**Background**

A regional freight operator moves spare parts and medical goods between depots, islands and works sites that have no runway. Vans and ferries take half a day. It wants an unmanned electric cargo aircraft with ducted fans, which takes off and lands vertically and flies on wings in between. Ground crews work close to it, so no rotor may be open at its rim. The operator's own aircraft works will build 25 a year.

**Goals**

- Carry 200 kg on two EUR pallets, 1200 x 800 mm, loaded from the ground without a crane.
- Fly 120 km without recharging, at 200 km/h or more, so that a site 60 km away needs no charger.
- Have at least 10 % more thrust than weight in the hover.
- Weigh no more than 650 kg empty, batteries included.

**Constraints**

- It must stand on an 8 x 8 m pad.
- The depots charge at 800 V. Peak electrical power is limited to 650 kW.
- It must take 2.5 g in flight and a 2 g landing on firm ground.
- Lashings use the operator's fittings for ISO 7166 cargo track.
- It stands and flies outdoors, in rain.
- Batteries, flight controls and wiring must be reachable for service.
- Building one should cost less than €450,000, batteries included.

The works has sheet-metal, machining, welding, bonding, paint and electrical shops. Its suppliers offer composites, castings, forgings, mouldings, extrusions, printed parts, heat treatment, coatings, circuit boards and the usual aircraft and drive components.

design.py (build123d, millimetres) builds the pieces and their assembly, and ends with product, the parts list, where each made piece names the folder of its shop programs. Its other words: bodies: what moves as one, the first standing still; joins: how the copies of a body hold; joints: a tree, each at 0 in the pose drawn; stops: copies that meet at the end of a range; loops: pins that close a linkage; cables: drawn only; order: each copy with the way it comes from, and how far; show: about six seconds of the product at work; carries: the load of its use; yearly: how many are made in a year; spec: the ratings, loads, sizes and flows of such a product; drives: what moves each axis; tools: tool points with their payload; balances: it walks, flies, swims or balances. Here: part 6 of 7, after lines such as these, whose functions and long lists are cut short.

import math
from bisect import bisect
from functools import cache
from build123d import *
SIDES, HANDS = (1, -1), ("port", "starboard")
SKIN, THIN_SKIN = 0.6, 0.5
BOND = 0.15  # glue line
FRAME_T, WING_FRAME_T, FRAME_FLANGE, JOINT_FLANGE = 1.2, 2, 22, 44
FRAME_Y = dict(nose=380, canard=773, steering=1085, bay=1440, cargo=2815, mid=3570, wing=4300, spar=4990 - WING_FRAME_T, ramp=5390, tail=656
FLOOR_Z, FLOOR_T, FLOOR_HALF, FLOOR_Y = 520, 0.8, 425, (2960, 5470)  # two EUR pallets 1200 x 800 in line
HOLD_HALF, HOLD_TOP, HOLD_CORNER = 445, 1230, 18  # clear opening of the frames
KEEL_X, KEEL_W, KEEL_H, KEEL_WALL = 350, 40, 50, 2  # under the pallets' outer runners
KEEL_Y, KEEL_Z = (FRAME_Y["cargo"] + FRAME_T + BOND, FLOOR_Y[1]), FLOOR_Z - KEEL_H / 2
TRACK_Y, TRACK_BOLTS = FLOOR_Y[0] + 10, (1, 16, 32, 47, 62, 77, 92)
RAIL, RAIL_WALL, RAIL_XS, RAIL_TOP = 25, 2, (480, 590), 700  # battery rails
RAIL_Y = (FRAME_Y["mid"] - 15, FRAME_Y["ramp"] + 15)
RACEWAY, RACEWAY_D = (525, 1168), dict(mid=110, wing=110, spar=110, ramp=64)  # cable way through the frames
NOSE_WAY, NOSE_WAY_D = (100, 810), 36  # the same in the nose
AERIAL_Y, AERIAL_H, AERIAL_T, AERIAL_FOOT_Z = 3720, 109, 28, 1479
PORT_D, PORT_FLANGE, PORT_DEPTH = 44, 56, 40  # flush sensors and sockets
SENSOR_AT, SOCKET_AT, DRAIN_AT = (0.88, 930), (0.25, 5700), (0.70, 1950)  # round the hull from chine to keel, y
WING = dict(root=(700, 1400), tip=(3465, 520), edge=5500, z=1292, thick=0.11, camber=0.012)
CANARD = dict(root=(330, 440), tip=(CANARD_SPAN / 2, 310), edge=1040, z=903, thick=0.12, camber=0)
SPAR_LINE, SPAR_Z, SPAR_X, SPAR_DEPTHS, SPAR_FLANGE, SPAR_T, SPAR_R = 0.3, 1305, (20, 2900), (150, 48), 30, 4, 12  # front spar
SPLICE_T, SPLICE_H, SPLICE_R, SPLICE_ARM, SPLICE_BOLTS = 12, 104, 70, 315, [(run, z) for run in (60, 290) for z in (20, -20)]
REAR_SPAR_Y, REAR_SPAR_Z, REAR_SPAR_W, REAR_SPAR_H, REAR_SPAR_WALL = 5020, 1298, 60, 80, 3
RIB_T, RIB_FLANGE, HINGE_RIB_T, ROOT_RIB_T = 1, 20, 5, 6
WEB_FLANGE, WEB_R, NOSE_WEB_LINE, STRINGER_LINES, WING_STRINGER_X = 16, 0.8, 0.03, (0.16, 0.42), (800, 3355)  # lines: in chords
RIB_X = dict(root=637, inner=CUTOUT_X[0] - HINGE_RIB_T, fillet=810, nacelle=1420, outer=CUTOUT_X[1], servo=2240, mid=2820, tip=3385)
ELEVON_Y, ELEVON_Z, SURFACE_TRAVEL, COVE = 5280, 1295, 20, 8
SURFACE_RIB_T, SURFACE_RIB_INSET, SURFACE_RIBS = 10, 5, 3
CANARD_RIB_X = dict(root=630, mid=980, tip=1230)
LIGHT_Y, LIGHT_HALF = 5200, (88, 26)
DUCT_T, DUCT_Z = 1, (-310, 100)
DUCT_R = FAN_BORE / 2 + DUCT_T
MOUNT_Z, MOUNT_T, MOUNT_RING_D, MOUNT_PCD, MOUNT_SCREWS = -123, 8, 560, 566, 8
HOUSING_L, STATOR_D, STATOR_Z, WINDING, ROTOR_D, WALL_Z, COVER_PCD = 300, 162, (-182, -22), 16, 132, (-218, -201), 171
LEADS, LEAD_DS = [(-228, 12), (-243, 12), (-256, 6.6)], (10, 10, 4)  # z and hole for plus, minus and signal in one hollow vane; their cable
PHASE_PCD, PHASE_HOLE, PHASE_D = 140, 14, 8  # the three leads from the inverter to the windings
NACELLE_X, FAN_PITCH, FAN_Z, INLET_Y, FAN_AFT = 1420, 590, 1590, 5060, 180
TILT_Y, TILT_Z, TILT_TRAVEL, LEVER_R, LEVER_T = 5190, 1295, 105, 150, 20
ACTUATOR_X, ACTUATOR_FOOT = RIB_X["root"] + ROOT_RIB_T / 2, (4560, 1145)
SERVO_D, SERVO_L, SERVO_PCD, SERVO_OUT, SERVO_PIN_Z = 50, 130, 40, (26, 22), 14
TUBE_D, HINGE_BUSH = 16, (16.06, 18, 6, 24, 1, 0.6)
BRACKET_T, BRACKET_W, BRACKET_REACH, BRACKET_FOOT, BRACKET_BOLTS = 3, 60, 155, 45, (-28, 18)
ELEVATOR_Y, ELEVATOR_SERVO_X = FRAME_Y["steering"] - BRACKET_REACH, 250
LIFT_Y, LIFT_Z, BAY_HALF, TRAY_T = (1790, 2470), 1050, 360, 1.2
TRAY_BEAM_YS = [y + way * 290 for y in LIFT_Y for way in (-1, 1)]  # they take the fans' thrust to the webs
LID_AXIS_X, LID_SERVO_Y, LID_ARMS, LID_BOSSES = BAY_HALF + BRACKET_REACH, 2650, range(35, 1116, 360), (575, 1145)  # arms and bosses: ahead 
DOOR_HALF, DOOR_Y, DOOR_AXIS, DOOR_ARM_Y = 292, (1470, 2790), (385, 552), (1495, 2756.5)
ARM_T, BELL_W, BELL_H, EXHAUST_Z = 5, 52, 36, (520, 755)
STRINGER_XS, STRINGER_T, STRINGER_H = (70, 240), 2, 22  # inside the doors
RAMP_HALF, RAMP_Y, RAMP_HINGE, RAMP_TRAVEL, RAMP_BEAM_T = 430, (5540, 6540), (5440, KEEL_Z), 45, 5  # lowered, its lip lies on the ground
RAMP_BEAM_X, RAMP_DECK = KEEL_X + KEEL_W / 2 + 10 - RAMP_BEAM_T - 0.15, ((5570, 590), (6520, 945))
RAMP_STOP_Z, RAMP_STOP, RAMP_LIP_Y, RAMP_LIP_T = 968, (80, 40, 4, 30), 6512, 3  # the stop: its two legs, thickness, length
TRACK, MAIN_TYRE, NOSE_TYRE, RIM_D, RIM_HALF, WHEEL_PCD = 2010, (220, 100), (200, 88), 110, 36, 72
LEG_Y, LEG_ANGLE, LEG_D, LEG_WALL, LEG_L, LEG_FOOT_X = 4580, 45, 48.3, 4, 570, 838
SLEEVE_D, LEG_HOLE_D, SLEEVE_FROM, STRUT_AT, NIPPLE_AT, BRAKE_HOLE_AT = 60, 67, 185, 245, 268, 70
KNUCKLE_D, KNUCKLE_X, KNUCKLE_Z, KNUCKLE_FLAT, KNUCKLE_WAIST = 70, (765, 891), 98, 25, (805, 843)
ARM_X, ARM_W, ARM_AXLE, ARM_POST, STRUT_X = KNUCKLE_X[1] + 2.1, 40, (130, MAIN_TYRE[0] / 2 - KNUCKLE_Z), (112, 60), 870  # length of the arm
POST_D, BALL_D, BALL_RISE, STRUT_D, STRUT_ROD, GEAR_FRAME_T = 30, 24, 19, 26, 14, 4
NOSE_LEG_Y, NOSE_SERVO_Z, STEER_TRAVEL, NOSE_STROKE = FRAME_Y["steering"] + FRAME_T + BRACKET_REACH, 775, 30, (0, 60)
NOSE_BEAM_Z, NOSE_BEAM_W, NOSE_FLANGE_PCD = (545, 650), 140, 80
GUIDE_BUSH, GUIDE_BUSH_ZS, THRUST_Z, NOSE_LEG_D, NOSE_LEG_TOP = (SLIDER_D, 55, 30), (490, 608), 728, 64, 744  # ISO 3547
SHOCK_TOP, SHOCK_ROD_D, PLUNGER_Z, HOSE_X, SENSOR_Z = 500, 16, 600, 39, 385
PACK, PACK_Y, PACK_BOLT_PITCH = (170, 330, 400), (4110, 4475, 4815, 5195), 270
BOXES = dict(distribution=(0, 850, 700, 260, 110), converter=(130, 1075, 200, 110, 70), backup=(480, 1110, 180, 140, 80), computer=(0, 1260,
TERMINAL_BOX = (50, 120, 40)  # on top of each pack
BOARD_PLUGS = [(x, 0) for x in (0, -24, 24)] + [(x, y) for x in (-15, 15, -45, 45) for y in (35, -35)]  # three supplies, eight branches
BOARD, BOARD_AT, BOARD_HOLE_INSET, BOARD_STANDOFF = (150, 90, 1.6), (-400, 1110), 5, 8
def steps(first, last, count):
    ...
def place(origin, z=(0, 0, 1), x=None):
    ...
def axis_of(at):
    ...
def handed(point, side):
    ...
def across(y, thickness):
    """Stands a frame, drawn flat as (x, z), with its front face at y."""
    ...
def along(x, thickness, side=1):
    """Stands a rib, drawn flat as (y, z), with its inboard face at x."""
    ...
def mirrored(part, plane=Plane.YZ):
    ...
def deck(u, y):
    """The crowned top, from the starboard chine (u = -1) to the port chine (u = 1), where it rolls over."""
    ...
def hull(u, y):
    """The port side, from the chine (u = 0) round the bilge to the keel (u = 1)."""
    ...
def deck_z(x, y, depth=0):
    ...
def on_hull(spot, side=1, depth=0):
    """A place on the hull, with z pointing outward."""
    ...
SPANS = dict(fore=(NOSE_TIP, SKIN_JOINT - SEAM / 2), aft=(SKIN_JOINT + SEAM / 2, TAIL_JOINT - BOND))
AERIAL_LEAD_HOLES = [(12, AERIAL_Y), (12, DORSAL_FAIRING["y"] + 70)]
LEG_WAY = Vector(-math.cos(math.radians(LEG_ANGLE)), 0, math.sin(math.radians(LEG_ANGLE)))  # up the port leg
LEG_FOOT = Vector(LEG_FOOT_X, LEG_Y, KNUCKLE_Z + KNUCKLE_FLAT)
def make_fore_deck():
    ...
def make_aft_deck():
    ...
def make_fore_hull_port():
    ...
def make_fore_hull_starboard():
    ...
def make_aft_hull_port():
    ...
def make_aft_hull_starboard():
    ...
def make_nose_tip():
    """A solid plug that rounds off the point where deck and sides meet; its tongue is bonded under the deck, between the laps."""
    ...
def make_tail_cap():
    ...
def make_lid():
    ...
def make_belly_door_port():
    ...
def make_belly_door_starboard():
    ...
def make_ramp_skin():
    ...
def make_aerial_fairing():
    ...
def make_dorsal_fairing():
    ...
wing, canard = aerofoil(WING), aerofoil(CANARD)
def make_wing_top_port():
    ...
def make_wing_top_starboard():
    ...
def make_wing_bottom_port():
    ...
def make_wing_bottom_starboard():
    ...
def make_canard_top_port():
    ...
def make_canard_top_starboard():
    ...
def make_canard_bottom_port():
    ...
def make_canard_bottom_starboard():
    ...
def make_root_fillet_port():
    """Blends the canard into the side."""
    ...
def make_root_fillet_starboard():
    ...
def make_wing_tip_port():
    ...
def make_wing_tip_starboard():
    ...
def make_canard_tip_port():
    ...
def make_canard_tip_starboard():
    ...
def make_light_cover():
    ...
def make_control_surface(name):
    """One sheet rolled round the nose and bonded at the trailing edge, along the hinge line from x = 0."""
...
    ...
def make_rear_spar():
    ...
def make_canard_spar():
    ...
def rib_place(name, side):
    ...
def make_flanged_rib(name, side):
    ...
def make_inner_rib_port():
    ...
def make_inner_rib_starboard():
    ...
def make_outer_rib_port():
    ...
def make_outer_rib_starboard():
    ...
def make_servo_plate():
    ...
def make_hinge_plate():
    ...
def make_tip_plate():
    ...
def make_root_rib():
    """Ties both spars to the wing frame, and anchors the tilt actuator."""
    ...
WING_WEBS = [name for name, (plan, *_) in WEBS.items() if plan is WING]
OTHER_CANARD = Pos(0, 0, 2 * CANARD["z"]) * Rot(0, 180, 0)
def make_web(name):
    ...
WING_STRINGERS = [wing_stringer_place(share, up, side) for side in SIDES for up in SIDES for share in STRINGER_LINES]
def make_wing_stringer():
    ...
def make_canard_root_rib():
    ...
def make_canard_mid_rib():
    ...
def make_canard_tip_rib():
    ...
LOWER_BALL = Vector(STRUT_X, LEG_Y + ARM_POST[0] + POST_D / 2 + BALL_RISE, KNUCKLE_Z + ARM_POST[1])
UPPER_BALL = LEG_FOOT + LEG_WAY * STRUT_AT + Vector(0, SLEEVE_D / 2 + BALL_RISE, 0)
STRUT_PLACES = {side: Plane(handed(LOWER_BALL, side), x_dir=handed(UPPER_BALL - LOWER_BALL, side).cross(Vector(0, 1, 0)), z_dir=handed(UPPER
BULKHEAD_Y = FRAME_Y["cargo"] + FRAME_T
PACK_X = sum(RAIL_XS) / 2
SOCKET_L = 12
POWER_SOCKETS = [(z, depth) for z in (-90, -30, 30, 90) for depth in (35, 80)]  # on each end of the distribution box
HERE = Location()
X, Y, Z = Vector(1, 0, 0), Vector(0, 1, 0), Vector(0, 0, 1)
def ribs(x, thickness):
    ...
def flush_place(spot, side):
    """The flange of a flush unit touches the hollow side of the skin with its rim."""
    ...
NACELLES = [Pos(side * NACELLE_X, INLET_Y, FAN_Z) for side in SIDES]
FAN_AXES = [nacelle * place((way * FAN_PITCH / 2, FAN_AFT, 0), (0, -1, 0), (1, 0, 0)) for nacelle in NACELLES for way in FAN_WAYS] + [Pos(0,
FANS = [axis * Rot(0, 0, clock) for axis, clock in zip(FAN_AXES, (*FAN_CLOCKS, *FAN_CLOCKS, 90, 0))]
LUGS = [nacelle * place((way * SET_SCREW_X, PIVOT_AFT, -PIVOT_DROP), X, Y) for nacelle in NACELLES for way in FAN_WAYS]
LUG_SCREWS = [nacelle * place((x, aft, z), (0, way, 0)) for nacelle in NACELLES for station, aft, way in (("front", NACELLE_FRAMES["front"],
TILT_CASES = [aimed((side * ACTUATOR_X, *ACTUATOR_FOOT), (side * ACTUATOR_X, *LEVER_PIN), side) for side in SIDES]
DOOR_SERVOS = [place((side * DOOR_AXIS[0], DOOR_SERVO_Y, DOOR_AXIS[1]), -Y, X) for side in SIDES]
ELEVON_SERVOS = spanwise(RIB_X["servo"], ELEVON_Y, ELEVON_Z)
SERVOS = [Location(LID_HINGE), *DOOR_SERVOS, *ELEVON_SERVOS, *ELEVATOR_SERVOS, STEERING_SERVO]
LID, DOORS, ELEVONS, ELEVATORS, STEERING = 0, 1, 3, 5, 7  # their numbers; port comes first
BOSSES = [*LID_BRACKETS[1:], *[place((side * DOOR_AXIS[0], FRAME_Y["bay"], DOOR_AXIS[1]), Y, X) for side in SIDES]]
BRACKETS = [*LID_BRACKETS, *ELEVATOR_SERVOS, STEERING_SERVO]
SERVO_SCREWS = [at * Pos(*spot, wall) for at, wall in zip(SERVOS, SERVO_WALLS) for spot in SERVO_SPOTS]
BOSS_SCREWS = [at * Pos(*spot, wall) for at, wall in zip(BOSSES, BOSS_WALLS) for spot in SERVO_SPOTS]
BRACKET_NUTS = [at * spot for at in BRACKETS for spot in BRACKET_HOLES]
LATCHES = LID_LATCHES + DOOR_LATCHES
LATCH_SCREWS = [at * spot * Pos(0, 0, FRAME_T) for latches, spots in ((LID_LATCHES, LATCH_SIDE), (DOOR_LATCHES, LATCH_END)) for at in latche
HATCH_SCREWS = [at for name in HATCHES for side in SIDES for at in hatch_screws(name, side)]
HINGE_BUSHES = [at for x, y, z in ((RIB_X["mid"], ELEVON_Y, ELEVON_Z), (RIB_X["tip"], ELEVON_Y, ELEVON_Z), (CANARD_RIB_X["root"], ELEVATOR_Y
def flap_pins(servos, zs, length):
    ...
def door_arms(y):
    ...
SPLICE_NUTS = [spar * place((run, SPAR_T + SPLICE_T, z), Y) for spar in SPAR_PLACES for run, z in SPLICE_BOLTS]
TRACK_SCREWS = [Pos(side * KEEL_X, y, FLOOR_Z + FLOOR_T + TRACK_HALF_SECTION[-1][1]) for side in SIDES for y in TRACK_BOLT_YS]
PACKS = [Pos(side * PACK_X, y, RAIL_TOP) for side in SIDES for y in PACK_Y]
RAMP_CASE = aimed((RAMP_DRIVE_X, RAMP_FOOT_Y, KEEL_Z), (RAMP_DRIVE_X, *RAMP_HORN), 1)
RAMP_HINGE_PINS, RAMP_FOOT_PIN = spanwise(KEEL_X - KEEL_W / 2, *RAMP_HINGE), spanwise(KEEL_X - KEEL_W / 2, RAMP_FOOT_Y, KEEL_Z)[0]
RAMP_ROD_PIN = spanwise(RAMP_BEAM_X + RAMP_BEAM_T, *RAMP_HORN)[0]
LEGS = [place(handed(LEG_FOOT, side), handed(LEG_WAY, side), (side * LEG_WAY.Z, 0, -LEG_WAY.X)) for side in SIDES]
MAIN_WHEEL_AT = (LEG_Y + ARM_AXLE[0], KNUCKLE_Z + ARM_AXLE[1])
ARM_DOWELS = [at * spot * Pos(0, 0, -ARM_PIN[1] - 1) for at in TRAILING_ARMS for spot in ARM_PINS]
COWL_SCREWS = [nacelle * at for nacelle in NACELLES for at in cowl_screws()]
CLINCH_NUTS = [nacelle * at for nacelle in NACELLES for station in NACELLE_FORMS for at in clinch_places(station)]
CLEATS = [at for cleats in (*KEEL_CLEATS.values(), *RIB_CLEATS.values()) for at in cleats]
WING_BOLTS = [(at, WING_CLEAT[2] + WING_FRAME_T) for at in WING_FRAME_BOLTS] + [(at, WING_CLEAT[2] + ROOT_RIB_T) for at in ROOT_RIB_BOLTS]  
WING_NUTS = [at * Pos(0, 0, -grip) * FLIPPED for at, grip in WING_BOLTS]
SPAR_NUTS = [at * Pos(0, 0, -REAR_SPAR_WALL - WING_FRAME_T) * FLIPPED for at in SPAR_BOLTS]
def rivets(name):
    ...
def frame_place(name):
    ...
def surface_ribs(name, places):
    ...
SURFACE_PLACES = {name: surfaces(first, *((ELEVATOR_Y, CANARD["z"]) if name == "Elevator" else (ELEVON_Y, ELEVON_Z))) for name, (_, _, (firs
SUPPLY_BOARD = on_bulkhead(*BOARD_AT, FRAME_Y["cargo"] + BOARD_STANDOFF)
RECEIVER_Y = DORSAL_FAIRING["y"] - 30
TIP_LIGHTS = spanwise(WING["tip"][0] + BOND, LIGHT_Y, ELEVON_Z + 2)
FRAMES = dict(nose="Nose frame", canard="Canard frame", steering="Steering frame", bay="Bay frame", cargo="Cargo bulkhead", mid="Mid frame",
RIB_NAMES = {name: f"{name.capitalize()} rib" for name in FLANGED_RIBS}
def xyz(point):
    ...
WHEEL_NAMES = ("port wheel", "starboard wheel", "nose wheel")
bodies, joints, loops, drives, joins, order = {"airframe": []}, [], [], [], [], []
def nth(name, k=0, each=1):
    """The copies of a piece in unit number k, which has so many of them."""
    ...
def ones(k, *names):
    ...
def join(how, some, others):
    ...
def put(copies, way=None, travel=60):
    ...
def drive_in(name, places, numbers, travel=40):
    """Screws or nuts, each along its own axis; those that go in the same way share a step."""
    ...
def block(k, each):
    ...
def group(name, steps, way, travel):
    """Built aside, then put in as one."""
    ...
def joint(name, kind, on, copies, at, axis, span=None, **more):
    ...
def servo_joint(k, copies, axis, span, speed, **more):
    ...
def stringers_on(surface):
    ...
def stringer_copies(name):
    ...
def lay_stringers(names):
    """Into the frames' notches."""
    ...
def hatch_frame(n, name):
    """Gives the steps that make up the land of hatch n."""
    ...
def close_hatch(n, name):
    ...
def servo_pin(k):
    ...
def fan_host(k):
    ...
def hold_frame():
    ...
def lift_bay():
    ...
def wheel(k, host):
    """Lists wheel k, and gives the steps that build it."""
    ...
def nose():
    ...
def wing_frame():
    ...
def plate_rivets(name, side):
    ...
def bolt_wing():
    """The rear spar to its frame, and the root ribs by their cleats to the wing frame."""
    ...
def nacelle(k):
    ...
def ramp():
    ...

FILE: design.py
def main_gear(k):
    hand, side = HANDS[k], SIDES[k]
    out, arm, sleeve, studs = X * side, f"{hand} arm", ones(k, "Leg sleeve"), ones(k, "Upper ball stud", "Lower ball stud")
    bushes, strut_way = ones(k, "Knuckle bush") + ones(2 + k, "Knuckle bush"), STRUT_PLACES[side].z_dir
    joint(arm, "hinge", "airframe", ones(k, "Trailing arm", "Knuckle pin", "Main axle", "Strut post", "Brake magnet", "Brake key", "Axle nut") + nth("Arm pin", k, 3) + studs[1:] + ones(3 + k, "Wheel spacer"), (side * ARM_X, LEG_Y, KNUCKLE_Z), X, [-8, 15],
          holds_by=ones(k, "Strut cylinder", "Strut rod"))
    joint(f"{hand} strut", "ball", "airframe", ones(k, "Strut cylinder"), handed(UPPER_BALL, side), strut_way, [-10, 10])
    joint(f"{hand} strut rod", "slide", f"{hand} strut", ones(k, "Strut rod"), handed(UPPER_BALL, side), strut_way, [-14, 26])
    loops.append({"between": [f"{hand} strut rod", arm], "type": "ball", "at": xyz(handed(LOWER_BALL, side)), "axis": [0, 1, 0]})
    join("weld", ones(k, "Leg tube"), ones(k, "Knuckle"))
    join("glue", ones(k, "Leg tube"), sleeve)
    join("press", bushes, ones(k, "Knuckle"))
    join("press", ones(k, "Trailing arm"), ones(k, "Knuckle pin", "Main axle", "Strut post") + nth("Arm pin", k, 3))
    join("press", ones(k, "Brake magnet"), ones(k, "Main axle"))
    up = axis_of(LEGS[k])
    leg = [put(ones(k, "Knuckle")), put(ones(k, "Leg tube"), up), put(sleeve, up, 400), put(ones(k, "Sleeve plug"), Plane(LEGS[k]).x_dir, 20), put(bushes[:1], -out, 40), put(bushes[1:], out, 40), put(ones(k, "Knuckle pin"), -out, 190),
           *group(f"{hand} trailing arm", [put(ones(k, "Trailing arm")), put(ones(k, "Main axle"), out), put(ones(k, "Strut post"), -out)], out, 60), *drive_in("Arm pin", ARM_DOWELS, block(k, 3), 60),
           put(studs + ones(k, "Strut cylinder", "Strut rod"), Y, 70), put(ones(k, "Brake key"), Y, 20), put(ones(k, "Brake magnet", "Brake disc"), out, 120), *group(WHEEL_NAMES[k], wheel(k, arm), out, 120), put(ones(3 + k, "Wheel spacer"), out), put(ones(k, "Axle nut"), out)]
    through_hold = [[0, 0, 100], [-side * 280, 0, 0], [0, 0, 1000]]
    return [*group(f"{hand} leg", leg, -up, 260), {"put": ones(5 * k, "Fitting screw"), "path": [[0, -115, 0], *through_hold]}, {"put": ones(5 * k, "Fitting nut"), "path": [[0, 30, 0], *through_hold]}]


def skin_joins(skin, span, surface, k=None):
    """A skin is bonded to the flange of each frame and the table of each stringer that lies under it; k: the side of a hull half."""
    frames = [f"{name}-1" for key, name in FRAMES.items() if span[0] - JOINT_FLANGE < FRAME_Y[key] < span[1]]
    under = [name for name in stringers_on(surface) if STRINGERS[name][1][1] < span[1] - 100 and STRINGERS[name][2][1] > span[0] + 100]
    join("glue", [skin], frames + [copy for name in under for i, copy in enumerate(stringer_copies(name)) if k in (None, i) or on_centre(name)])


def hull_half(k):
    hand, out = HANDS[k], X * SIDES[k]
    fore, aft, sensor, socket = ones(0, f"Fore hull {hand}", f"Aft hull {hand}", ("Landing camera", "Radar altimeter")[k], ("Arming plug", "Charge socket")[k])
    skin_joins(fore, SPANS["fore"], hull, k)
    skin_joins(aft, SPANS["aft"], hull, k)
    join("glue", [fore], ones(0, "Fore deck", "Stem strap", f"Nose hatch land {hand}") + [sensor] + ones(k, "Earthing stud"))
    join("glue", [aft], ones(0, "Aft deck", "Front gear frame", "Rear gear frame") + [socket])
    return [*group(f"{hand} bow", [put([fore]), put([sensor], -axis_of(on_hull(SENSOR_AT, SIDES[k])), 20), put(ones(k, "Earthing stud"), -Z), *hatch_frame(k, f"Nose hatch land {hand}")], out, 1150),
            *close_hatch(k, f"Nose hatch {hand}"), *group(f"{hand} stern", [put([aft]), put([socket], -axis_of(on_hull(SOCKET_AT, SIDES[k])), 20)], out - Z * 0.3, 500)]


def control_surface(name, k):
    """Gives its copies, and the steps that build it and offer it up from behind."""
    skin, ribs_, out = ones(k, name), nth(f"{name} rib", k, SURFACE_RIBS), X * SIDES[k]
    join("glue", skin, ribs_)
    return skin + ribs_, group(f"{HANDS[k]} {name.lower()} shell", [put(skin), *[put([rib], out, 620) for rib in ribs_]], Y, 260)


def canard_half(k):
    hand, out = HANDS[k], X * SIDES[k]
    ribs_, bushes, skins = ones(k, "Canard root rib", "Canard mid rib", "Canard tip rib"), ones(4 + k, "Hinge bush") + ones(6 + k, "Hinge bush"), ones(0, f"Canard top {hand}", f"Canard bottom {hand}")
    webs, (elevator, hang) = ones(k, "Canard nose web", "Canard cove web"), control_surface("Elevator", k)
    servo_joint(ELEVATORS + k, elevator + ones(k, "Elevator tube", "Elevator pin"), X, [-SURFACE_TRAVEL, SURFACE_TRAVEL], 60)
    join("glue", ribs_[:2], ["Canard spar-1"])
    join("glue", skins, ribs_ + webs)
    join("glue", [f"Root fillet {hand}-1"], [f"Fore hull {hand}-1"])
    join("glue", [f"Canard tip {hand}-1"], ribs_[2:])
    join("press", ones(k, "Elevator pin"), ones(k, "Elevator tube"))
    for bush, rib in zip(bushes, ribs_[::2]):
        join("press", [bush], [rib])
    return [put(ribs_[:1], out, 500), put(ribs_[1:2], out, 170), put(ribs_[2:], out), put(webs, Z, 60), put(bushes, -out, 15), *hang, put(ones(k, "Elevator tube"), out, 1000), servo_pin(ELEVATORS + k),
            put(ones(k, "Elevator pin"), Z, 40), put(skins[:1], Z + out, 80), put(skins[1:], -Z, 80), put([f"Root fillet {hand}-1"], out, 900), put([f"Canard tip {hand}-1"], out)]


def decks():
    skin_joins("Fore deck-1", SPANS["fore"], deck)
    skin_joins("Aft deck-1", SPANS["aft"], deck)
    join("glue", ["Nose tip-1"], ["Fore deck-1"])
    join("glue", ["Tail cap-1"], ["End frame-1"])
    join("glue", ["Aft deck-1"], ones(0, "Aerial fairing", "Dorsal fairing", "Satellite receiver"))
    aerial = [put(["Aerial fairing-1"]), put(["Aerial-1"], Z), put(nth("Aerial screw", 0, 2), -Z)]
    doors = [step for k, hand in enumerate(HANDS) for step in group(f"{hand} door", [put([f"Belly door {hand}-1"]), put(ones(k, "Inner stringer", "Outer stringer"), Z)], -Z, 100)]
    return [*lay_stringers(stringers_on(deck)), put(["Nose tip-1"], Z), *[put([deck_], Z, 700) for deck_ in ones(0, "Aft deck", "Fore deck")], put(["Tail cap-1"], Y), put(ones(0, "Lid", "Satellite receiver"), Z, 100),
            put(["Dorsal fairing-1"], Z), *group("aerial", aerial, Z, 60), *doors]


def wing_half(k):
    hand, out = HANDS[k], X * SIDES[k]
    skins, pins, tip = ones(0, f"Wing top {hand}", f"Wing bottom {hand}"), nth("Elevon pin", k, 2), [f"Wing tip {hand}-1"]
    bushes, stringers = ones(k, "Hinge bush") + ones(2 + k, "Hinge bush"), [nth("Wing stringer", 2 * k + i, len(STRINGER_LINES)) for i in range(2)]
    (inner, hang_inner), (outer, hang_outer) = (control_surface(name, k) for name in ("Inner elevon", "Outer elevon"))
    servo_joint(ELEVONS + k, inner + outer + pins + ones(k, "Elevon tube"), X, [-SURFACE_TRAVEL, SURFACE_TRAVEL], 60)
    join("glue", skins, [f"{name} {hand}-1" for name in (*RIB_NAMES.values(), *WING_WEBS, "Outer rib")])
    join("glue", skins[:1], stringers[0] + ones(k, "Root rib"))
    join("glue", skins[1:], stringers[1] + [f"Wing hatch land {hand}-1"])
    join("glue", tip, ones(k, "Tip plate", "Tip lamp", "Light cover"))
    join("press", pins, ones(k, "Elevon tube"))
    for bush, rib in zip(bushes, ones(k, "Hinge plate", "Tip plate")):
        join("press", [bush], [rib])
    return [*group(f"{hand} tip rib", [put([f"Tip rib {hand}-1"]), put(ones(k, "Tip plate"), out), *plate_rivets("tip", SIDES[k])], out, 60),
            put([f"{name} {hand}-1" for name in ("Inner nose web", "Outer nose web", "Inner cove web", "Outer cove web")], Z, 100), put(stringers[0], Z, 40), put(stringers[1], -Z, 40), put(bushes, -out, 15), *hang_inner, *hang_outer,
            put(ones(k, "Elevon tube"), out, 1170), servo_pin(ELEVONS + k), put(pins, Z, 70),
            put(skins[:1], Z, 750), *group(f"{hand} underside", [put(skins[1:]), *hatch_frame(2 + k, f"Wing hatch land {hand}")], -Z, 200), *close_hatch(2 + k, f"Wing hatch {hand}"),
            put(tip, out), put(ones(k, "Tip lamp"), out), put(ones(k, "Light cover"), out)]


order += hold_frame() + lift_bay() + nose() + ramp()
order += [{"put": ones(k * len(PACK_Y) + 2, "Battery pack"), "path": [[-side * 400, 0, 0], [0, -60, 0], [0, 0, 800]]} for k, side in enumerate(SIDES)]  # in service a module slides into the hold and leaves by the ramp
order += [put([pack for i, pack in enumerate(nth("Battery pack", k, len(PACK_Y))) if i != 2], X * side, 350) for k, side in enumerate(SIDES)] + [put(nth("Pack screw", 0, 4 * len(PACKS)), -Z, 50)]
order += lay_stringers(stringers_on(hull)) + [put(["Stem strap-1"], -Z)] + hull_half(0) + hull_half(1) + main_gear(0) + main_gear(1) + canard_half(0) + canard_half(1)
order += [*group("wing", wing_frame() + nacelle(0) + nacelle(1), Z, 400), *bolt_wing()] + decks() + wing_half(0) + wing_half(1)

# Electrics
# 800 V bus: four strings of two modules in series, 215 A each at peak, on their own pairs to the distribution box. Its contactors, pre-charge and 200 A fuses feed six inverters,
#   170 A at most, on shielded pairs of 25 mm2, the two converters and the charge socket.
# 28 V bus: two converters, 43 A each, and the backup battery feed the supply board. Its eight fused plugs carry 28 V and CAN:
#   a tilt actuator with its brake and the encoder head (15 A, a side); an elevon servo and the tip lamp (5 A, a side);
#   the lid servo, the port door servo and its rear latch (10 A); steering, elevator and starboard door servos, the other latches, load sensor, camera and altimeter (15 A);
#   ramp actuator and wheel brakes (10 A); flight computer with aerial and satellite receiver (5 A).
# Each inverter drives its motor by three leads of 25 mm2 and reads its resolver and thermistors inside the housing; a thin lead brings it CAN, 28 V and the interlock loop.
# Servos and actuators hold their own drivers, brakes and encoders. The arming plug opens the interlock loop, which drops the contactors and so stops the fans.
# The 800 V bus floats. Cable shields tie every case to the distribution box, and a lead ties that to the skin behind each earthing stud; straps across the glue lines are left out
# A lead that carries 28 V and CAN is drawn as one cable, and plugs and cable clamps are left out

POWER, SIGNAL, EARTH = "#e8630a plastic", "black rubber", "#8fb31d plastic"
cables = []


def cable(diameter, finish, *points):
    """Each point is a place, a direction and, if it isn't the airframe, a body."""
    cables.append({"d": diameter, "finish": finish, "through": [[body[0] if body else "airframe", xyz(at), xyz(Vector(way).normalized())] for at, way, *body in points]})


def sided(side, points):
    return [(handed(Vector(at), side), handed(Vector(way), side), *body) for at, way, *body in points]


def raceway(lane, last):
    """Aft along one lane of the raceway, as far as the frame named."""
    ys = [FRAME_Y["mid"] - 250] + [FRAME_Y[name] + dy for name in RACEWAY_D if FRAME_Y[name] <= FRAME_Y[last] for dy in (-20, 20)]
    return [((RACEWAY[0] + lane[0], y, RACEWAY[1] + lane[1]), Y) for y in ys]


def from_box(socket, lane, last):
    """From a socket on the end of the distribution box, or from between its sockets, into the raceway."""
    _, z, width, _, _ = BOXES["distribution"]
    height, depth = POWER_SOCKETS[socket] if isinstance(socket, int) else socket
    start = Vector(width / 2 + SOCKET_L * isinstance(socket, int), BULKHEAD_Y + depth, z + height)
    return [(start, X), (start + (190 - depth, 150, 45), (0, 1, 0.6)), *raceway(lane, last)]


def from_plug(k, side, *points):
    """From plug k of the supply board; what goes to port crosses behind the boxes."""
    start = (SUPPLY_BOARD * Pos(*BOARD_PLUGS[k], BOARD[2] + 12)).position
    over = [((start.X + 90, BULKHEAD_Y + 128, start.Z), X), ((400, BULKHEAD_Y + 128, start.Z), X)] * (side > 0)
    return [(start, Y), *over, *sided(side, points)]


def into_fan(k, lead, turn, body):
    """The end of a lead, through the hollow vane to the inverter."""
    out = axis_of(FANS[k] * radial(0, VANE_ANGLES[0], 0))
    return [((FANS[k] * radial(radius, VANE_ANGLES[0], LEADS[lead][0])).position, -out, body) for radius in (DUCT_R + turn, STATOR_D / 2 + 0.2)]


def rear_of(k):
    return (SERVOS[k] * Pos(0, 0, -SERVO_L - 8)).position, axis_of(SERVOS[k])


def backwards(point):
    return point[0], -Vector(point[1])


def flush_back(spot, side):
    at = flush_place(spot, side)
    return (at * Pos(0, 0, -PORT_DEPTH)).position, axis_of(at)


def nacelle_leads(k):
    side, body = SIDES[k], f"{HANDS[k]} tilt"
    lanes = [((-7, 7), (-6.1, 6.1)), ((7, 7), (6.1, 6.1)), ((0, 19), (0, 11.6)), ((-7, -7), (-6.1, -6.1)), ((7, -7), (6.1, -6.1)), ((0, -19), (0, -11.6))]  # in the raceway, in the pivot
    for n, (lane, (dy, dz)) in enumerate(lanes):
        far, lead = divmod(n, 3)
        fan = 2 * k + (far if side > 0 else 1 - far)
        start = from_box((4 + 2 * far + lead) if lead < 2 else (60, 35 + 45 * far), lane, "spar")
        pivot = [((520 - dy, TILT_Y - 65 + dy, 1240 + dz), (0, 1, 1)), ((LEVER_X - 10, TILT_Y + dy, TILT_Z + dz), X), ((LUG_END[0] + 10, TILT_Y + dy, TILT_Z + dz), X, body),
                 ((NACELLE_X - 215, TILT_Y + 8 + dy, TILT_Z + 6 + dz), (1, 0.2, 0.2), body)]
        if far:
            pivot.append(((NACELLE_X - 5, TILT_Y + 55 + dy, FAN_Z - 205 + 2 * dz + 12), (1, 0.5, 0), body))
        radius = VALLEY_R + (-9, 3, 13)[lead]
        valley = [((FANS[fan] * radial(radius, VANE_ANGLES[0], z)).position, Y, body) for z in (MOUNT_Z + 12, LEADS[lead][0] + radius - DUCT_R)]
        cable(LEAD_DS[lead], POWER if lead < 2 else SIGNAL, *sided(side, start + pivot), *valley, *into_fan(fan, lead, 0, body))


def lift_leads():
    for fan, side, y in ((4, -1, LIFT_Y[0] + 420), (5, 1, BULKHEAD_Y - 20)):
        for lead, (z, _) in enumerate(LEADS):
            way = [((side * BAY_WAYS[0][0][0], at, LIFT_Z + z), -Y) for at in (BULKHEAD_Y, y)]
            cable(LEAD_DS[lead], POWER if lead < 2 else SIGNAL, *way, *into_fan(fan, lead, 15, "airframe"))


def phase_leads():
    for k, fan in enumerate(FANS):
        for way in PHASE_WAYS:
            cable(PHASE_D, POWER, *[((fan * way * Pos(0, 0, z)).position, axis_of(fan), fan_host(k)) for z in (INVERTER_FRONT, STATOR_Z[0] - WINDING)])


def pack_leads(side):
    """A lead from the distribution box to each module, and a link between the two of a string."""
    height, half = RAIL_TOP + PACK[2] + TERMINAL_BOX[2] / 2, TERMINAL_BOX[1] / 2
    for pack, (lane, last) in enumerate([((-4, -42), "mid"), ((44, -16), "wing"), ((-44, -16), "wing"), ((-35, -28), "spar")]):
        ahead = [((RACEWAY[0] + lane[0], PACK_Y[pack] - PACK[1] / 2 - 40, RACEWAY[1] + lane[1]), Y)] * (pack == 2)
        cable(10, POWER, *sided(side, [*from_box(pack, lane, last), *ahead, ((PACK_X + 14, PACK_Y[pack] - half, height), Y)]))
    cable(4, SIGNAL, *sided(side, [*from_box((-60, 35), (9, -36), "mid"), ((PACK_X, PACK_Y[0] - half, height + 12), Y)]))
    for pack, (near, far) in enumerate(zip(PACK_Y, PACK_Y[1:])):
        for diameter, finish, dx, dz in ((4, SIGNAL, 0, 12), (10, POWER, -14, 6))[: 2 - pack % 2]:
            cable(diameter, finish, *sided(side, [((PACK_X + dx, y, height + dz), Y) for y in (near + half, far - half)]))

def wing_leads(k):
    side = SIDES[k]
    offset, motor_d, motor_l = TILT_MOTOR
    motor = (TILT_CASES[0] * Pos(offset, 0, 60 + motor_l)).position
    drive = f"{HANDS[k]} actuator"
    cable(7, SIGNAL, *from_plug(3 + k, side, *raceway((40, 8), "wing"), ((570, 4700, 1190), Y), ((ACTUATOR_X - 20, motor.Y + 70, 1208), (1, 0.4, 0)), ((motor.X, motor.Y + 55, motor.Z + 18), (0.5, -1, -0.7)), (motor, -axis_of(TILT_CASES[0]), drive)))
    cable(3, SIGNAL, *sided(side, [(motor + (0, 0, 12), axis_of(TILT_CASES[0]), drive), ((ENCODER_X + 5, 5040, 1215), (0, 1, 0.3)), ((ENCODER_X + 5, 5110, TILT_Z - 10), Z)]))
    back = REAR_SPAR_Y + REAR_SPAR_W / 2
    inner, outer = SPAR_LEAD_XS
    spar = [((inner, back + 45, 1245), (-0.2, 0.2, 1)), ((inner, back + 4, REAR_SPAR_Z), -Y), ((inner + 35, REAR_SPAR_Y, REAR_SPAR_Z), X), ((outer - 35, REAR_SPAR_Y, REAR_SPAR_Z), X), ((outer, back + 4, REAR_SPAR_Z), Y)]
    end, way = rear_of(ELEVONS)
    cable(5, SIGNAL, *from_plug(5 + k, side, *raceway((-21, 0), "spar"), *spar, ((outer - 15, TILT_Y + 10, ELEVON_Z), Y), ((end.X - 4, end.Y - 33, end.Z), (-1, 0.7, 0)), ((end.X - 17, end.Y - 15, end.Z), Y), (end, way)))
    holes = [((RIB_X[name] + dx, (top := wing(-math.sqrt(share), RIB_X[name])).Y, (top.Z + wing(math.sqrt(share), RIB_X[name]).Z) / 2), X) for name, share in (("servo", 0.57), ("mid", 0.55), ("tip", 0.44)) for dx in (-8, 12)]
    cable(3, SIGNAL, *sided(side, [(end + (60, -23, 0), -Y), *holes, ((WING["tip"][0] - 20, LIGHT_Y, ELEVON_Z + 2), X), ((WING["tip"][0] + BOND, LIGHT_Y, ELEVON_Z + 2), X)]))


def brake_lead(k):
    side, arm = SIDES[k], f"{HANDS[k]} arm"
    y, z = MAIN_WHEEL_AT
    down = [((HOLD_HALF - 15, 3250, 640), (0, 1, -0.6)), ((HOLD_HALF - 13, FRAME_Y["mid"], FLOOR_Z + 25), Y), ((HOLD_HALF - 13, FRAME_Y["wing"], FLOOR_Z + 25), Y), ((415, LEG_Y - 50, FLOOR_Z + 55), Y),
            (leg_point(12, LEG_L + 8), -LEG_WAY), (leg_point(12, STRUT_AT - 20), -LEG_WAY), (leg_point(8, BRAKE_HOLE_AT + 30), -LEG_WAY), (leg_point(LEG_D / 2 + 2, BRAKE_HOLE_AT - 2), leg_point(2, -1) - LEG_FOOT)]
    cable(4, SIGNAL, *from_plug(9, side, *down, ((ARM_X + 25, y + 10, z + 85), (1, 1, -0.3), arm), ((ARM_X + ARM_W + 5, y + 36, z + 25), -Z, arm), ((TRACK / 2 - 52, y + 36, z + 6), X, arm)))


def past_bay(dx=0, dz=0):
    """Forward through the cargo bulkhead, outside the bay's web."""
    x, z = BAY_WAYS[1][0][0] + dx, BAY_WAYS[1][0][1] + dz
    return [((x, BULKHEAD_Y + 128, z + 15), (0.6, -0.6, -0.4)), ((x, BULKHEAD_Y + 20, z), -Y), ((x, BULKHEAD_Y - 20, z), -Y)]


def latch_leads():
    for at, lane in zip(LID_LATCHES, steps(-9, 9, 3)):
        end = handed((at * LATCH_SIDE[2]).position, -1)
        cable(3, SIGNAL, *from_plug(8, -1, *past_bay(lane, 9), (end + (70, 70, -50), (-0.4, -1, 0.4)), (end + (20, 0, 0), -X), (end, -X)))
    front, rear = ((at * LATCH_END[2]).position for at in DOOR_LATCHES[:2])
    for side in SIDES:
        cable(3, SIGNAL, *sided(side, [((23, NOSE_LEG_Y, NOSE_SERVO_Z + 90), X), ((100, 1340, 680), -Z), ((100, 1385, 530), (-0.4, 0.2, -1)), (front - (0, 20, 0), Y), (front, Y)]))
        cable(3, SIGNAL, *sided(side, [((DOOR_AXIS[0] - 23, BULKHEAD_Y + 90, DOOR_AXIS[1]), -X), ((110, BULKHEAD_Y + 80, 520), (-1, -0.2, -0.6)), (rear + (0, 25, 0), -Y), (rear, -Y)]))


def earth_leads():
    _, z, width, height, _ = BOXES["distribution"]
    stud = on_hull(DRAIN_AT, 1, SKIN)
    for side in SIDES:
        cable(4, EARTH, *sided(side, [((width / 2, BULKHEAD_Y + 95, z + height / 2 - 10), X), *past_bay(0, -10)[1:], ((600, 2400, 800), (0, -1, -0.7)), (stud.position + (50, 70, 75), (-0.6, -1, -0.7)), (stud.position, axis_of(stud))]))


def nose_leads():
    through = past_bay()
    lid = rear_of(LID)
    cable(5, SIGNAL, *from_plug(7, 1, *through, (lid[0] + (40, -5, -130), (-0.1, 0.2, 1)), (lid[0] + (0, 16, -20), Z), lid))
    for k, side in enumerate(SIDES):
        end, way = rear_of(DOORS)
        cable(5, SIGNAL, *from_plug(7 + k, side, ((500, 2995, 900), -Z), ((440, end.Y + 40, 590), (-0.6, 0, -1)), (end, way)))
    cable(6, SIGNAL, *from_plug(8, -1, *through, ((490, 2000, 920), -Y), ((470, FRAME_Y["bay"], 900), -Y), ((120, NOSE_LEG_Y + 20, 980), -X), rear_of(STEERING)))
    for k, side in enumerate(SIDES):
        x, z = NOSE_WAY
        steering = [((23, NOSE_LEG_Y, NOSE_SERVO_Z + 110), X), ((x, FRAME_Y["steering"] + 20, z), -Y), ((x, FRAME_Y["steering"] - 20, z), -Y)]
        cable(5, SIGNAL, *sided(side, [*steering, ((55, ELEVATOR_Y + 45, CANARD["z"] - 25), (0, -1, 0.5)), rear_of(ELEVATORS)]))
        cable(4, SIGNAL, *sided(side, [(rear_of(ELEVATORS)[0] + (30, 0, -23), -Z), flush_back(SENSOR_AT, 1)]))
        down = [((HOSE_X, NOSE_LEG_Y, z), -Z) for z in (NOSE_SERVO_Z + 20, NOSE_BEAM_Z[1], GUIDE_BUSH_ZS[0])]  # a lead for each channel of the load sensor, down the sides of the leg
        cable(6, SIGNAL, *sided(side, [((23, NOSE_LEG_Y, NOSE_SERVO_Z + 70), X), *down, ((HOSE_X - 1, NOSE_LEG_Y + 10, 430), (-0.2, 0.4, -1), "nose shock"), ((14, NOSE_LEG_Y + 30, SENSOR_Z), (-1, 0.4, -0.5), "nose shock")]))


def box_leads():
    def on_box(name, dx, top, depth=40, side=1):
        x, z, _, height, _ = BOXES[name]
        return Vector(side * x + dx, BULKHEAD_Y + depth, z + top * height / 2)

    def to_plug(k):
        return backwards(from_plug(k, -1)[0])

    for k, side in enumerate(SIDES):
        cable(9, POWER, (on_box("distribution", side * BOXES["converter"][0], 1), Z), (on_box("converter", 0, -1, side=side), Z))
        cable(9, SIGNAL, (on_box("converter", -60, 1, side=side), Z), (on_box("converter", -130, 1, 100, side) + (0, 0, 40), (-1, 0.2, 0)), (to_plug(k)[0] + (70, 85, 25), -X), to_plug(k))
    cable(8, SIGNAL, (on_box("backup", -90, 0.7), -X), ((200, BULKHEAD_Y + 110, 1180), -X), (to_plug(2)[0] + (90, 95, 40), -X), to_plug(2))
    cable(6, SIGNAL, from_plug(10, -1)[0], ((-270, BULKHEAD_Y + 85, 1215), (1, -0.2, 0.4)), (on_box("computer", -110, 0, 30), X))
    cable(5, SIGNAL, (on_box("computer", 0, -1, 30), -Z), (on_box("distribution", 0, 1, 30), -Z))
    (_, aerial_y), (_, receiver_y) = AERIAL_LEAD_HOLES
    header = [(FRAME_Y["mid"] + dy, 1330) for dy in (-60, 60)]  # through the middle hole over the hold
    cable(4, SIGNAL, (on_box("computer", 0, 1, 30), Z), ((0, 2950, 1370), Y), *[((0, *at), Y) for at in header], ((0, aerial_y, 1420), Z), ((0, aerial_y, AERIAL_FOOT_Z), Z))
    top = deck_z(0, receiver_y)
    cable(3, SIGNAL, (on_box("computer", 40, 1, 30), Z), ((30, 2950, 1370), Y), *[((20, *at), Y) for at in header], ((0, receiver_y - 50, top - 50), Y), ((0, receiver_y, top), Z), ((0, receiver_y - 18, top + 16), -Y),
          ((0, RECEIVER_Y + 45, top + 8), -Y))
    socket = flush_back(SOCKET_AT, 1)
    aft = ((RACEWAY[0] + 20, SOCKET_AT[1] - 120, RACEWAY[1] - 30), (0.2, 1, -0.4))
    cable(5, SIGNAL, *from_box((0, 35), (17, -16), "ramp"), aft, socket)
    cable(9, POWER, *sided(-1, [*from_box((0, 35), (17, -16), "ramp"), aft, socket]))
    case = (RAMP_CASE * Pos(18, 0, 60)).position
    along_floor = [((HOLD_HALF - 15, 3250, 660), (0, 1, -0.6)), *[((HOLD_HALF - 13, y, FLOOR_Z + 38), Y) for y in (FRAME_Y["mid"], FRAME_Y["wing"])], *[((395, y, FLOOR_Z + 22), Y) for y in (*GEAR_FRAME_Y, FRAME_Y["spar"])]]
    cable(6, SIGNAL, *from_plug(9, 1, *along_floor, ((450, case.Y - 40, FLOOR_Z + 15), (0.2, 1, -0.6)), (case, -X, "ramp actuator")))


for k in range(2):
    nacelle_leads(k)
    pack_leads(SIDES[k])
    wing_leads(k)
    brake_lead(k)
lift_leads()
phase_leads()
nose_leads()
latch_leads()
earth_leads()
box_leads()

if __name__ == "__main__":
    assembly = Compound(children=[
        HERE * make_fore_deck(),  # Fore deck-1
        HERE * make_aft_deck(),  # Aft deck-1
        HERE * make_fore_hull_port(),  # Fore hull port-1
        HERE * make_fore_hull_starboard(),  # Fore hull starboard-1
        HERE * make_aft_hull_port(),  # Aft hull port-1
        HERE * make_aft_hull_starboard(),  # Aft hull starboard-1
        HERE * make_lid(),  # Lid-1
        HERE * make_belly_door_port(),  # Belly door port-1
        HERE * make_belly_door_starboard(),  # Belly door starboard-1
        HERE * make_ramp_skin(),  # Ramp skin-1
        HERE * make_wing_top_port(),  # Wing top port-1
        HERE * make_wing_top_starboard(),  # Wing top starboard-1
        HERE * make_wing_bottom_port(),  # Wing bottom port-1
        HERE * make_wing_bottom_starboard(),  # Wing bottom starboard-1
        HERE * make_canard_top_port(),  # Canard top port-1
        HERE * make_canard_top_starboard(),  # Canard top starboard-1
        HERE * make_canard_bottom_port(),  # Canard bottom port-1
        HERE * make_canard_bottom_starboard(),  # Canard bottom starboard-1
        HERE * make_nose_tip(),  # Nose tip-1
        HERE * make_tail_cap(),  # Tail cap-1
        HERE * make_aerial_fairing(),  # Aerial fairing-1
        HERE * make_dorsal_fairing(),  # Dorsal fairing-1
        HERE * make_wing_tip_port(),  # Wing tip port-1
        HERE * make_wing_tip_starboard(),  # Wing tip starboard-1
        HERE * make_canard_tip_port(),  # Canard tip port-1
        HERE * make_canard_tip_starboard(),  # Canard tip starboard-1
        HERE * make_root_fillet_port(),  # Root fillet port-1
        HERE * make_root_fillet_starboard(),  # Root fillet starboard-1
        HERE * make_inner_flap_port(),  # Inner flap port-1
        HERE * make_inner_flap_starboard(),  # Inner flap starboard-1
        HERE * make_outer_flap_port(),  # Outer flap port-1
        HERE * make_outer_flap_starboard(),  # Outer flap starboard-1
        HERE * make_nose_hatch_port(),  # Nose hatch port-1
        HERE * make_nose_hatch_land_port(),  # Nose hatch land port-1
        HERE * make_nose_hatch_starboard(),  # Nose hatch starboard-1
        HERE * make_nose_hatch_land_starboard(),  # Nose hatch land starboard-1
        HERE * make_wing_hatch_port(),  # Wing hatch port-1
        HERE * make_wing_hatch_land_port(),  # Wing hatch land port-1
        HERE * make_wing_hatch_starboard(),  # Wing hatch starboard-1
        HERE * make_wing_hatch_land_starboard(),  # Wing hatch land starboard-1
        *[at * make_countersunk_screw(3, 8) for at in HATCH_SCREWS],  # Hatch screw
        *[at * Pos(0, 0, -INSERT_DEPTH) * make_insert() for at in HATCH_SCREWS],  # Hatch insert
        *[at * make_light_cover() for at in TIP_LIGHTS],  # Light cover
        *[at * make_control_surface("Inner elevon") for at in SURFACE_PLACES["Inner elevon"]],  # Inner elevon
        *surface_ribs("Inner elevon", SURFACE_PLACES["Inner elevon"]),  # Inner elevon rib
        *[at * make_control_surface("Outer elevon") for at in SURFACE_PLACES["Outer elevon"]],  # Outer elevon
        *surface_ribs("Outer elevon", SURFACE_PLACES["Outer elevon"]),  # Outer elevon rib
        *[at * make_control_surface("Elevator") for at in SURFACE_PLACES["Elevator"]],  # Elevator
        *surface_ribs("Elevator", SURFACE_PLACES["Elevator"]),  # Elevator rib
        *[at * make_inlet_lip() for at in NACELLES],  # Inlet lip
        *[at * make_upper_cowl() for at in NACELLES],  # Upper cowl
        *[at * make_lower_cowl() for at in NACELLES],  # Lower cowl
        *[at * make_upper_nozzle() for at in NACELLES],  # Upper nozzle
        *[at * make_lower_nozzle() for at in NACELLES],  # Lower nozzle
        frame_place("canard") * make_canard_frame(),  # Canard frame-1
        frame_place("steering") * make_steering_frame(),  # Steering frame-1
        frame_place("bay") * make_bay_frame(),  # Bay frame-1
        frame_place("cargo") * make_cargo_bulkhead(),  # Cargo bulkhead-1
        frame_place("mid") * make_mid_frame(),  # Mid frame-1
        frame_place("wing") * make_wing_frame(),  # Wing frame-1
        frame_place("spar") * make_spar_frame(),  # Spar frame-1
        frame_place("ramp") * make_ramp_frame(),  # Ramp frame-1
        frame_place("tail") * make_tail_frame(),  # Tail frame-1
        frame_place("nose") * make_nose_frame(),  # Nose frame-1
        HERE * make_end_frame(),  # End frame-1
        *[at * make_stringer("Nose stringer") for at in stringer_places("Nose stringer")],  # Nose stringer
        *[at * make_stringer("Coaming") for at in stringer_places("Coaming")],  # Coaming
        *[at * make_stringer("Crown stringer") for at in stringer_places("Crown stringer")],  # Crown stringer
        *[at * make_stringer("Shoulder stringer") for at in stringer_places("Shoulder stringer")],  # Shoulder stringer
        *[at * make_stringer("Upper bow stringer") for at in stringer_places("Upper bow stringer")],  # Upper bow stringer
        *[at * make_stringer("Lower bow stringer") for at in stringer_places("Lower bow stringer")],  # Lower bow stringer
        *[at * make_stringer("Sill") for at in stringer_places("Sill")],  # Sill
        *[at * make_stringer("Upper side stringer") for at in stringer_places("Upper side stringer")],  # Upper side stringer
        *[at * make_stringer("Lower side stringer") for at in stringer_places("Lower side stringer")],  # Lower side stringer
        *[at * make_stringer("Belly stringer") for at in stringer_places("Belly stringer")],  # Belly stringer
        *[at * make_stringer("Keel strap") for at in stringer_places("Keel strap")],  # Keel strap
        *[at * make_stringer("Tail strap") for at in stringer_places("Tail strap")],  # Tail strap
        HERE * make_stem_strap(),  # Stem strap-1
        across(GEAR_FRAME_Y[0], GEAR_FRAME_T) * make_front_gear_frame(),  # Front gear frame-1
        across(GEAR_FRAME_Y[1], GEAR_FRAME_T) * make_rear_gear_frame(),  # Rear gear frame-1
        lengthwise(KEEL_X, KEEL_Y[0], KEEL_Z) * make_keel_port(),  # Keel port-1
        lengthwise(-KEEL_X, KEEL_Y[0], KEEL_Z) * make_keel_starboard(),  # Keel starboard-1
        *[lengthwise(side * x, RAIL_Y[0], RAIL_TOP - RAIL / 2) * make_battery_rail() for side in SIDES for x in RAIL_XS],  # Battery rail
        Pos(0, 0, FLOOR_Z) * make_floor(),  # Floor-1
        *[Pos(side * KEEL_X, TRACK_Y, FLOOR_Z + FLOOR_T) * make_cargo_track() for side in SIDES],  # Cargo track
        *[at * make_cap_screw(6, 16) for at in TRACK_SCREWS],  # Track screw
        *[Pos(at.position.X, at.position.Y, FLOOR_Z - KEEL_WALL) * FLIPPED * make_lock_nut(6) for at in TRACK_SCREWS],  # Track nut
        *[at * make_cleat() for at in CLEATS],  # Cleat
        *[at * make_wing_cleat() for at in WING_CLEATS],  # Wing cleat
        *[at * make_cap_screw(6, 20) for at, _ in WING_BOLTS],  # Wing bolt
        *[at * make_lock_nut(6) for at in WING_NUTS],  # Wing lock nut
        *[at * make_cap_screw(6, 14) for at in SPAR_BOLTS],  # Spar bolt
        *[at * make_lock_nut(6) for at in SPAR_NUTS],  # Spar nut
        *rivets("Bay rivet"),  # Bay rivet
        *rivets("Frame rivet"),  # Frame rivet
        *rivets("Canard rivet"),  # Canard rivet
        *rivets("Cleat rivet"),  # Cleat rivet
        *rivets("Beam rivet"),  # Beam rivet
        *rivets("Heel rivet"),  # Heel rivet
        *rivets("Spar rivet"),  # Spar rivet
        *rivets("Plate rivet"),  # Plate rivet
        *rivets("Outer rib rivet"),  # Outer rib rivet
        *rivets("Root rib rivet"),  # Root rib rivet
        along(BAY_HALF - FRAME_T, 0) * make_bay_web_port(),  # Bay web port-1
        along(BAY_HALF - FRAME_T, 0, -1) * make_bay_web_starboard(),  # Bay web starboard-1
        *[Pos(0, 0, z + TRAY_T) * make_fan_tray() for z in TRAY_ZS],  # Fan tray
        *[place((-TRAY_BEAM_HALF, y, TRAY_BEAM_Z), X, Y) * make_tray_beam() for y in TRAY_BEAM_YS],  # Tray beam
        *[Pos(0, y, LIFT_Z + DUCT_Z[1] + BOND) * make_bell_mouth() for y in LIFT_Y],  # Bell mouth
        *[Pos(0, y, EXHAUST_Z[0]) * make_exhaust_tube() for y in LIFT_Y],  # Exhaust tube
        SERVOS[LID] * Pos(0, 0, LID_ARMS[0]) * make_lid_arm(0),  # Rear lid arm-1
        SERVOS[LID] * Pos(0, 0, LID_ARMS[1]) * make_lid_arm(1),  # Third lid arm-1
        SERVOS[LID] * Pos(0, 0, LID_ARMS[2]) * make_lid_arm(2),  # Second lid arm-1
        SERVOS[LID] * Pos(0, 0, LID_ARMS[3]) * make_lid_arm(3),  # Front lid arm-1
        *[at * make_front_door_arm() for at in door_arms(DOOR_ARM_Y[0])],  # Front door arm
        *[at * make_rear_door_arm() for at in door_arms(DOOR_ARM_Y[1])],  # Rear door arm
        *[at * make_inner_stringer() for at in ribs(STRINGER_XS[0], STRINGER_T)],  # Inner stringer
        *[at * make_outer_stringer() for at in ribs(STRINGER_XS[1], STRINGER_T)],  # Outer stringer
        *[at * make_latch() for at in LATCHES],  # Latch
        *[at * make_latch_bolt() for at in LATCHES],  # Latch bolt
        *[at * make_cap_screw(4, 8) for at in LATCH_SCREWS],  # Latch screw
        SERVOS[LID] * make_lid_tube(),  # Lid tube-1
        *[at * make_door_tube() for at in DOOR_SERVOS],  # Door tube
        *[at * make_elevon_tube() for at in ELEVON_SERVOS],  # Elevon tube
        *[at * make_elevator_tube() for at in ELEVATOR_SERVOS],  # Elevator tube
        *[at * make_servo_case() for at in SERVOS],  # Servo
        *[at * make_servo_output() for at in SERVOS],  # Servo output
        *[at * make_cap_screw(5, 12) for at in SERVO_SCREWS],  # Servo screw
        *[at * CROSS_PIN * make_dowel(5, 26) for at in SERVOS],  # Servo pin
        *[at * make_dowel(5, 40) for at in flap_pins(ELEVON_SERVOS, ELEVON_PINS, 40)],  # Elevon pin
        *[at * make_dowel(5, 24) for at in flap_pins(ELEVATOR_SERVOS, ELEVATOR_PINS, 24)],  # Elevator pin
        *[at * make_servo_bracket() for at in BRACKETS],  # Servo bracket
        *[at * Pos(0, 0, -BRACKET_T - FRAME_T) * FLIPPED * make_cap_screw(6, 14) for at in BRACKET_NUTS],  # Bracket screw
        *[at * make_lock_nut(6) for at in BRACKET_NUTS],  # Bracket nut
        *[at * make_idle_boss() for at in BOSSES],  # Idle boss
        *[at * make_cap_screw(5, 16) for at in BOSS_SCREWS],  # Boss screw
        *[at * make_bush(HINGE_BUSH) for at in HINGE_BUSHES],  # Hinge bush
        *[at * Pos(RAMP_HINGE) * make_ramp_beam() for at in ribs(RAMP_BEAM_X, RAMP_BEAM_T)],  # Ramp beam
        *[place((side * RAMP_BEAM_X + RAMP_STOP[3] / 2, FRAME_Y["tail"] - BOND, RAMP_STOP_Z), -X, -Y) * make_ramp_stop() for side in SIDES],  # Ramp stop
        across(RAMP_LIP_Y, RAMP_LIP_T) * make_ramp_lip(),  # Ramp lip-1
        Pos(0, *RAMP_DECK[0]) * Rot(RAMP_SLOPE, 0, 0) * Pos(0, 0, BOND) * make_ramp_deck(),  # Ramp deck-1
        RAMP_CASE * make_ramp_actuator_case(),  # Ramp actuator-1
        RAMP_CASE * Pos(0, 0, RAMP_REACH) * make_ramp_actuator_rod(),  # Ramp actuator rod-1
        *[at * make_shoulder_screw(10, 50) for at in RAMP_HINGE_PINS],  # Ramp hinge pin
        *[at * FLIPPED * make_lock_nut(8) for at in RAMP_HINGE_PINS],  # Ramp hinge nut
        RAMP_FOOT_PIN * make_shoulder_screw(12, 60),  # Ramp foot pin-1
        RAMP_FOOT_PIN * FLIPPED * make_lock_nut(10),  # Ramp foot nut-1
        RAMP_ROD_PIN * make_shoulder_screw(10, 20),  # Ramp rod pin-1
        RAMP_ROD_PIN * Pos(0, 0, -RAMP_BEAM_T) * FLIPPED * make_lock_nut(8),  # Ramp rod nut-1
        *[at * make_front_spar() for at in SPAR_PLACES],  # Front spar
        Pos(SPLICE_APEX) * make_spar_splice(),  # Spar splice-1
        *[at * Pos(0, 0, -SPAR_T - SPLICE_T) * FLIPPED * make_cap_screw(10, 30) for at in SPLICE_NUTS],  # Splice screw
        *[at * make_lock_nut(10) for at in SPLICE_NUTS],  # Splice nut
        REAR_SPAR_AT * make_rear_spar(),  # Rear spar-1
        CANARD_SPAR_AT * make_canard_spar(),  # Canard spar-1
        along(-HINGE_RIB_T / 2, HINGE_RIB_T) * make_centre_rib(),  # Centre rib-1
        *[at * make_root_rib() for at in ribs(RIB_X["root"], ROOT_RIB_T)],  # Root rib
        rib_place("fillet", 1) * make_flanged_rib("fillet", 1),  # Fillet rib port-1
        rib_place("fillet", -1) * make_flanged_rib("fillet", -1),  # Fillet rib starboard-1
        rib_place("nacelle", 1) * make_flanged_rib("nacelle", 1),  # Nacelle rib port-1
        rib_place("nacelle", -1) * make_flanged_rib("nacelle", -1),  # Nacelle rib starboard-1
        rib_place("servo", 1) * make_flanged_rib("servo", 1),  # Servo rib port-1
        rib_place("servo", -1) * make_flanged_rib("servo", -1),  # Servo rib starboard-1
        rib_place("mid", 1) * make_flanged_rib("mid", 1),  # Mid rib port-1
        rib_place("mid", -1) * make_flanged_rib("mid", -1),  # Mid rib starboard-1
        rib_place("tip", 1) * make_flanged_rib("tip", 1),  # Tip rib port-1
        rib_place("tip", -1) * make_flanged_rib("tip", -1),  # Tip rib starboard-1
        along(RIB_X["inner"], HINGE_RIB_T) * make_inner_rib_port(),  # Inner rib port-1
        along(RIB_X["inner"], HINGE_RIB_T, -1) * make_inner_rib_starboard(),  # Inner rib starboard-1
        along(RIB_X["outer"], HINGE_RIB_T) * make_outer_rib_port(),  # Outer rib port-1
        along(RIB_X["outer"], HINGE_RIB_T, -1) * make_outer_rib_starboard(),  # Outer rib starboard-1
        *[at * make_servo_plate() for at in ribs(RIB_X["servo"], HINGE_RIB_T)],  # Servo plate
        *[at * make_hinge_plate() for at in ribs(RIB_X["mid"], HINGE_RIB_T)],  # Hinge plate
        *[at * make_tip_plate() for at in ribs(RIB_X["tip"], HINGE_RIB_T)],  # Tip plate
        HERE * make_web("Inner nose web"),  # Inner nose web port-1
        HERE * mirrored(make_web("Inner nose web")),  # Inner nose web starboard-1
        HERE * make_web("Outer nose web"),  # Outer nose web port-1
        HERE * mirrored(make_web("Outer nose web")),  # Outer nose web starboard-1
        HERE * make_web("Inner spar tie"),  # Inner spar tie port-1
        HERE * mirrored(make_web("Inner spar tie")),  # Inner spar tie starboard-1
        HERE * make_web("Middle spar tie"),  # Middle spar tie port-1
        HERE * mirrored(make_web("Middle spar tie")),  # Middle spar tie starboard-1
        HERE * make_web("Outer spar tie"),  # Outer spar tie port-1
        HERE * mirrored(make_web("Outer spar tie")),  # Outer spar tie starboard-1
        HERE * make_web("Inner closing web"),  # Inner closing web port-1
        HERE * mirrored(make_web("Inner closing web")),  # Inner closing web starboard-1
        HERE * make_web("Outer closing web"),  # Outer closing web port-1
        HERE * mirrored(make_web("Outer closing web")),  # Outer closing web starboard-1
        HERE * make_web("Inner cove web"),  # Inner cove web port-1
        HERE * mirrored(make_web("Inner cove web")),  # Inner cove web starboard-1
        HERE * make_web("Outer cove web"),  # Outer cove web port-1
        HERE * mirrored(make_web("Outer cove web")),  # Outer cove web starboard-1
        *[at * make_wing_stringer() for at in WING_STRINGERS],  # Wing stringer
        *[at * make_web("Canard nose web") for at in (HERE, OTHER_CANARD)],  # Canard nose web

        *[at * make_web("Canard cove web") for at in (HERE, OTHER_CANARD)],  # Canard cove web
        *[at * make_canard_root_rib() for at in ribs(CANARD_RIB_X["root"], HINGE_RIB_T)],  # Canard root rib
        *[at * along(CANARD_RIB_X["mid"] - RIB_T, RIB_T) * make_canard_mid_rib() for at in (HERE, OTHER_CANARD)],  # Canard mid rib
        *[at * make_canard_tip_rib() for at in ribs(CANARD_RIB_X["tip"], HINGE_RIB_T)],  # Canard tip rib
        *[at * make_motor_housing() for at in FANS],  # Motor housing
        *[at * make_end_shield() for at in FANS],  # End shield
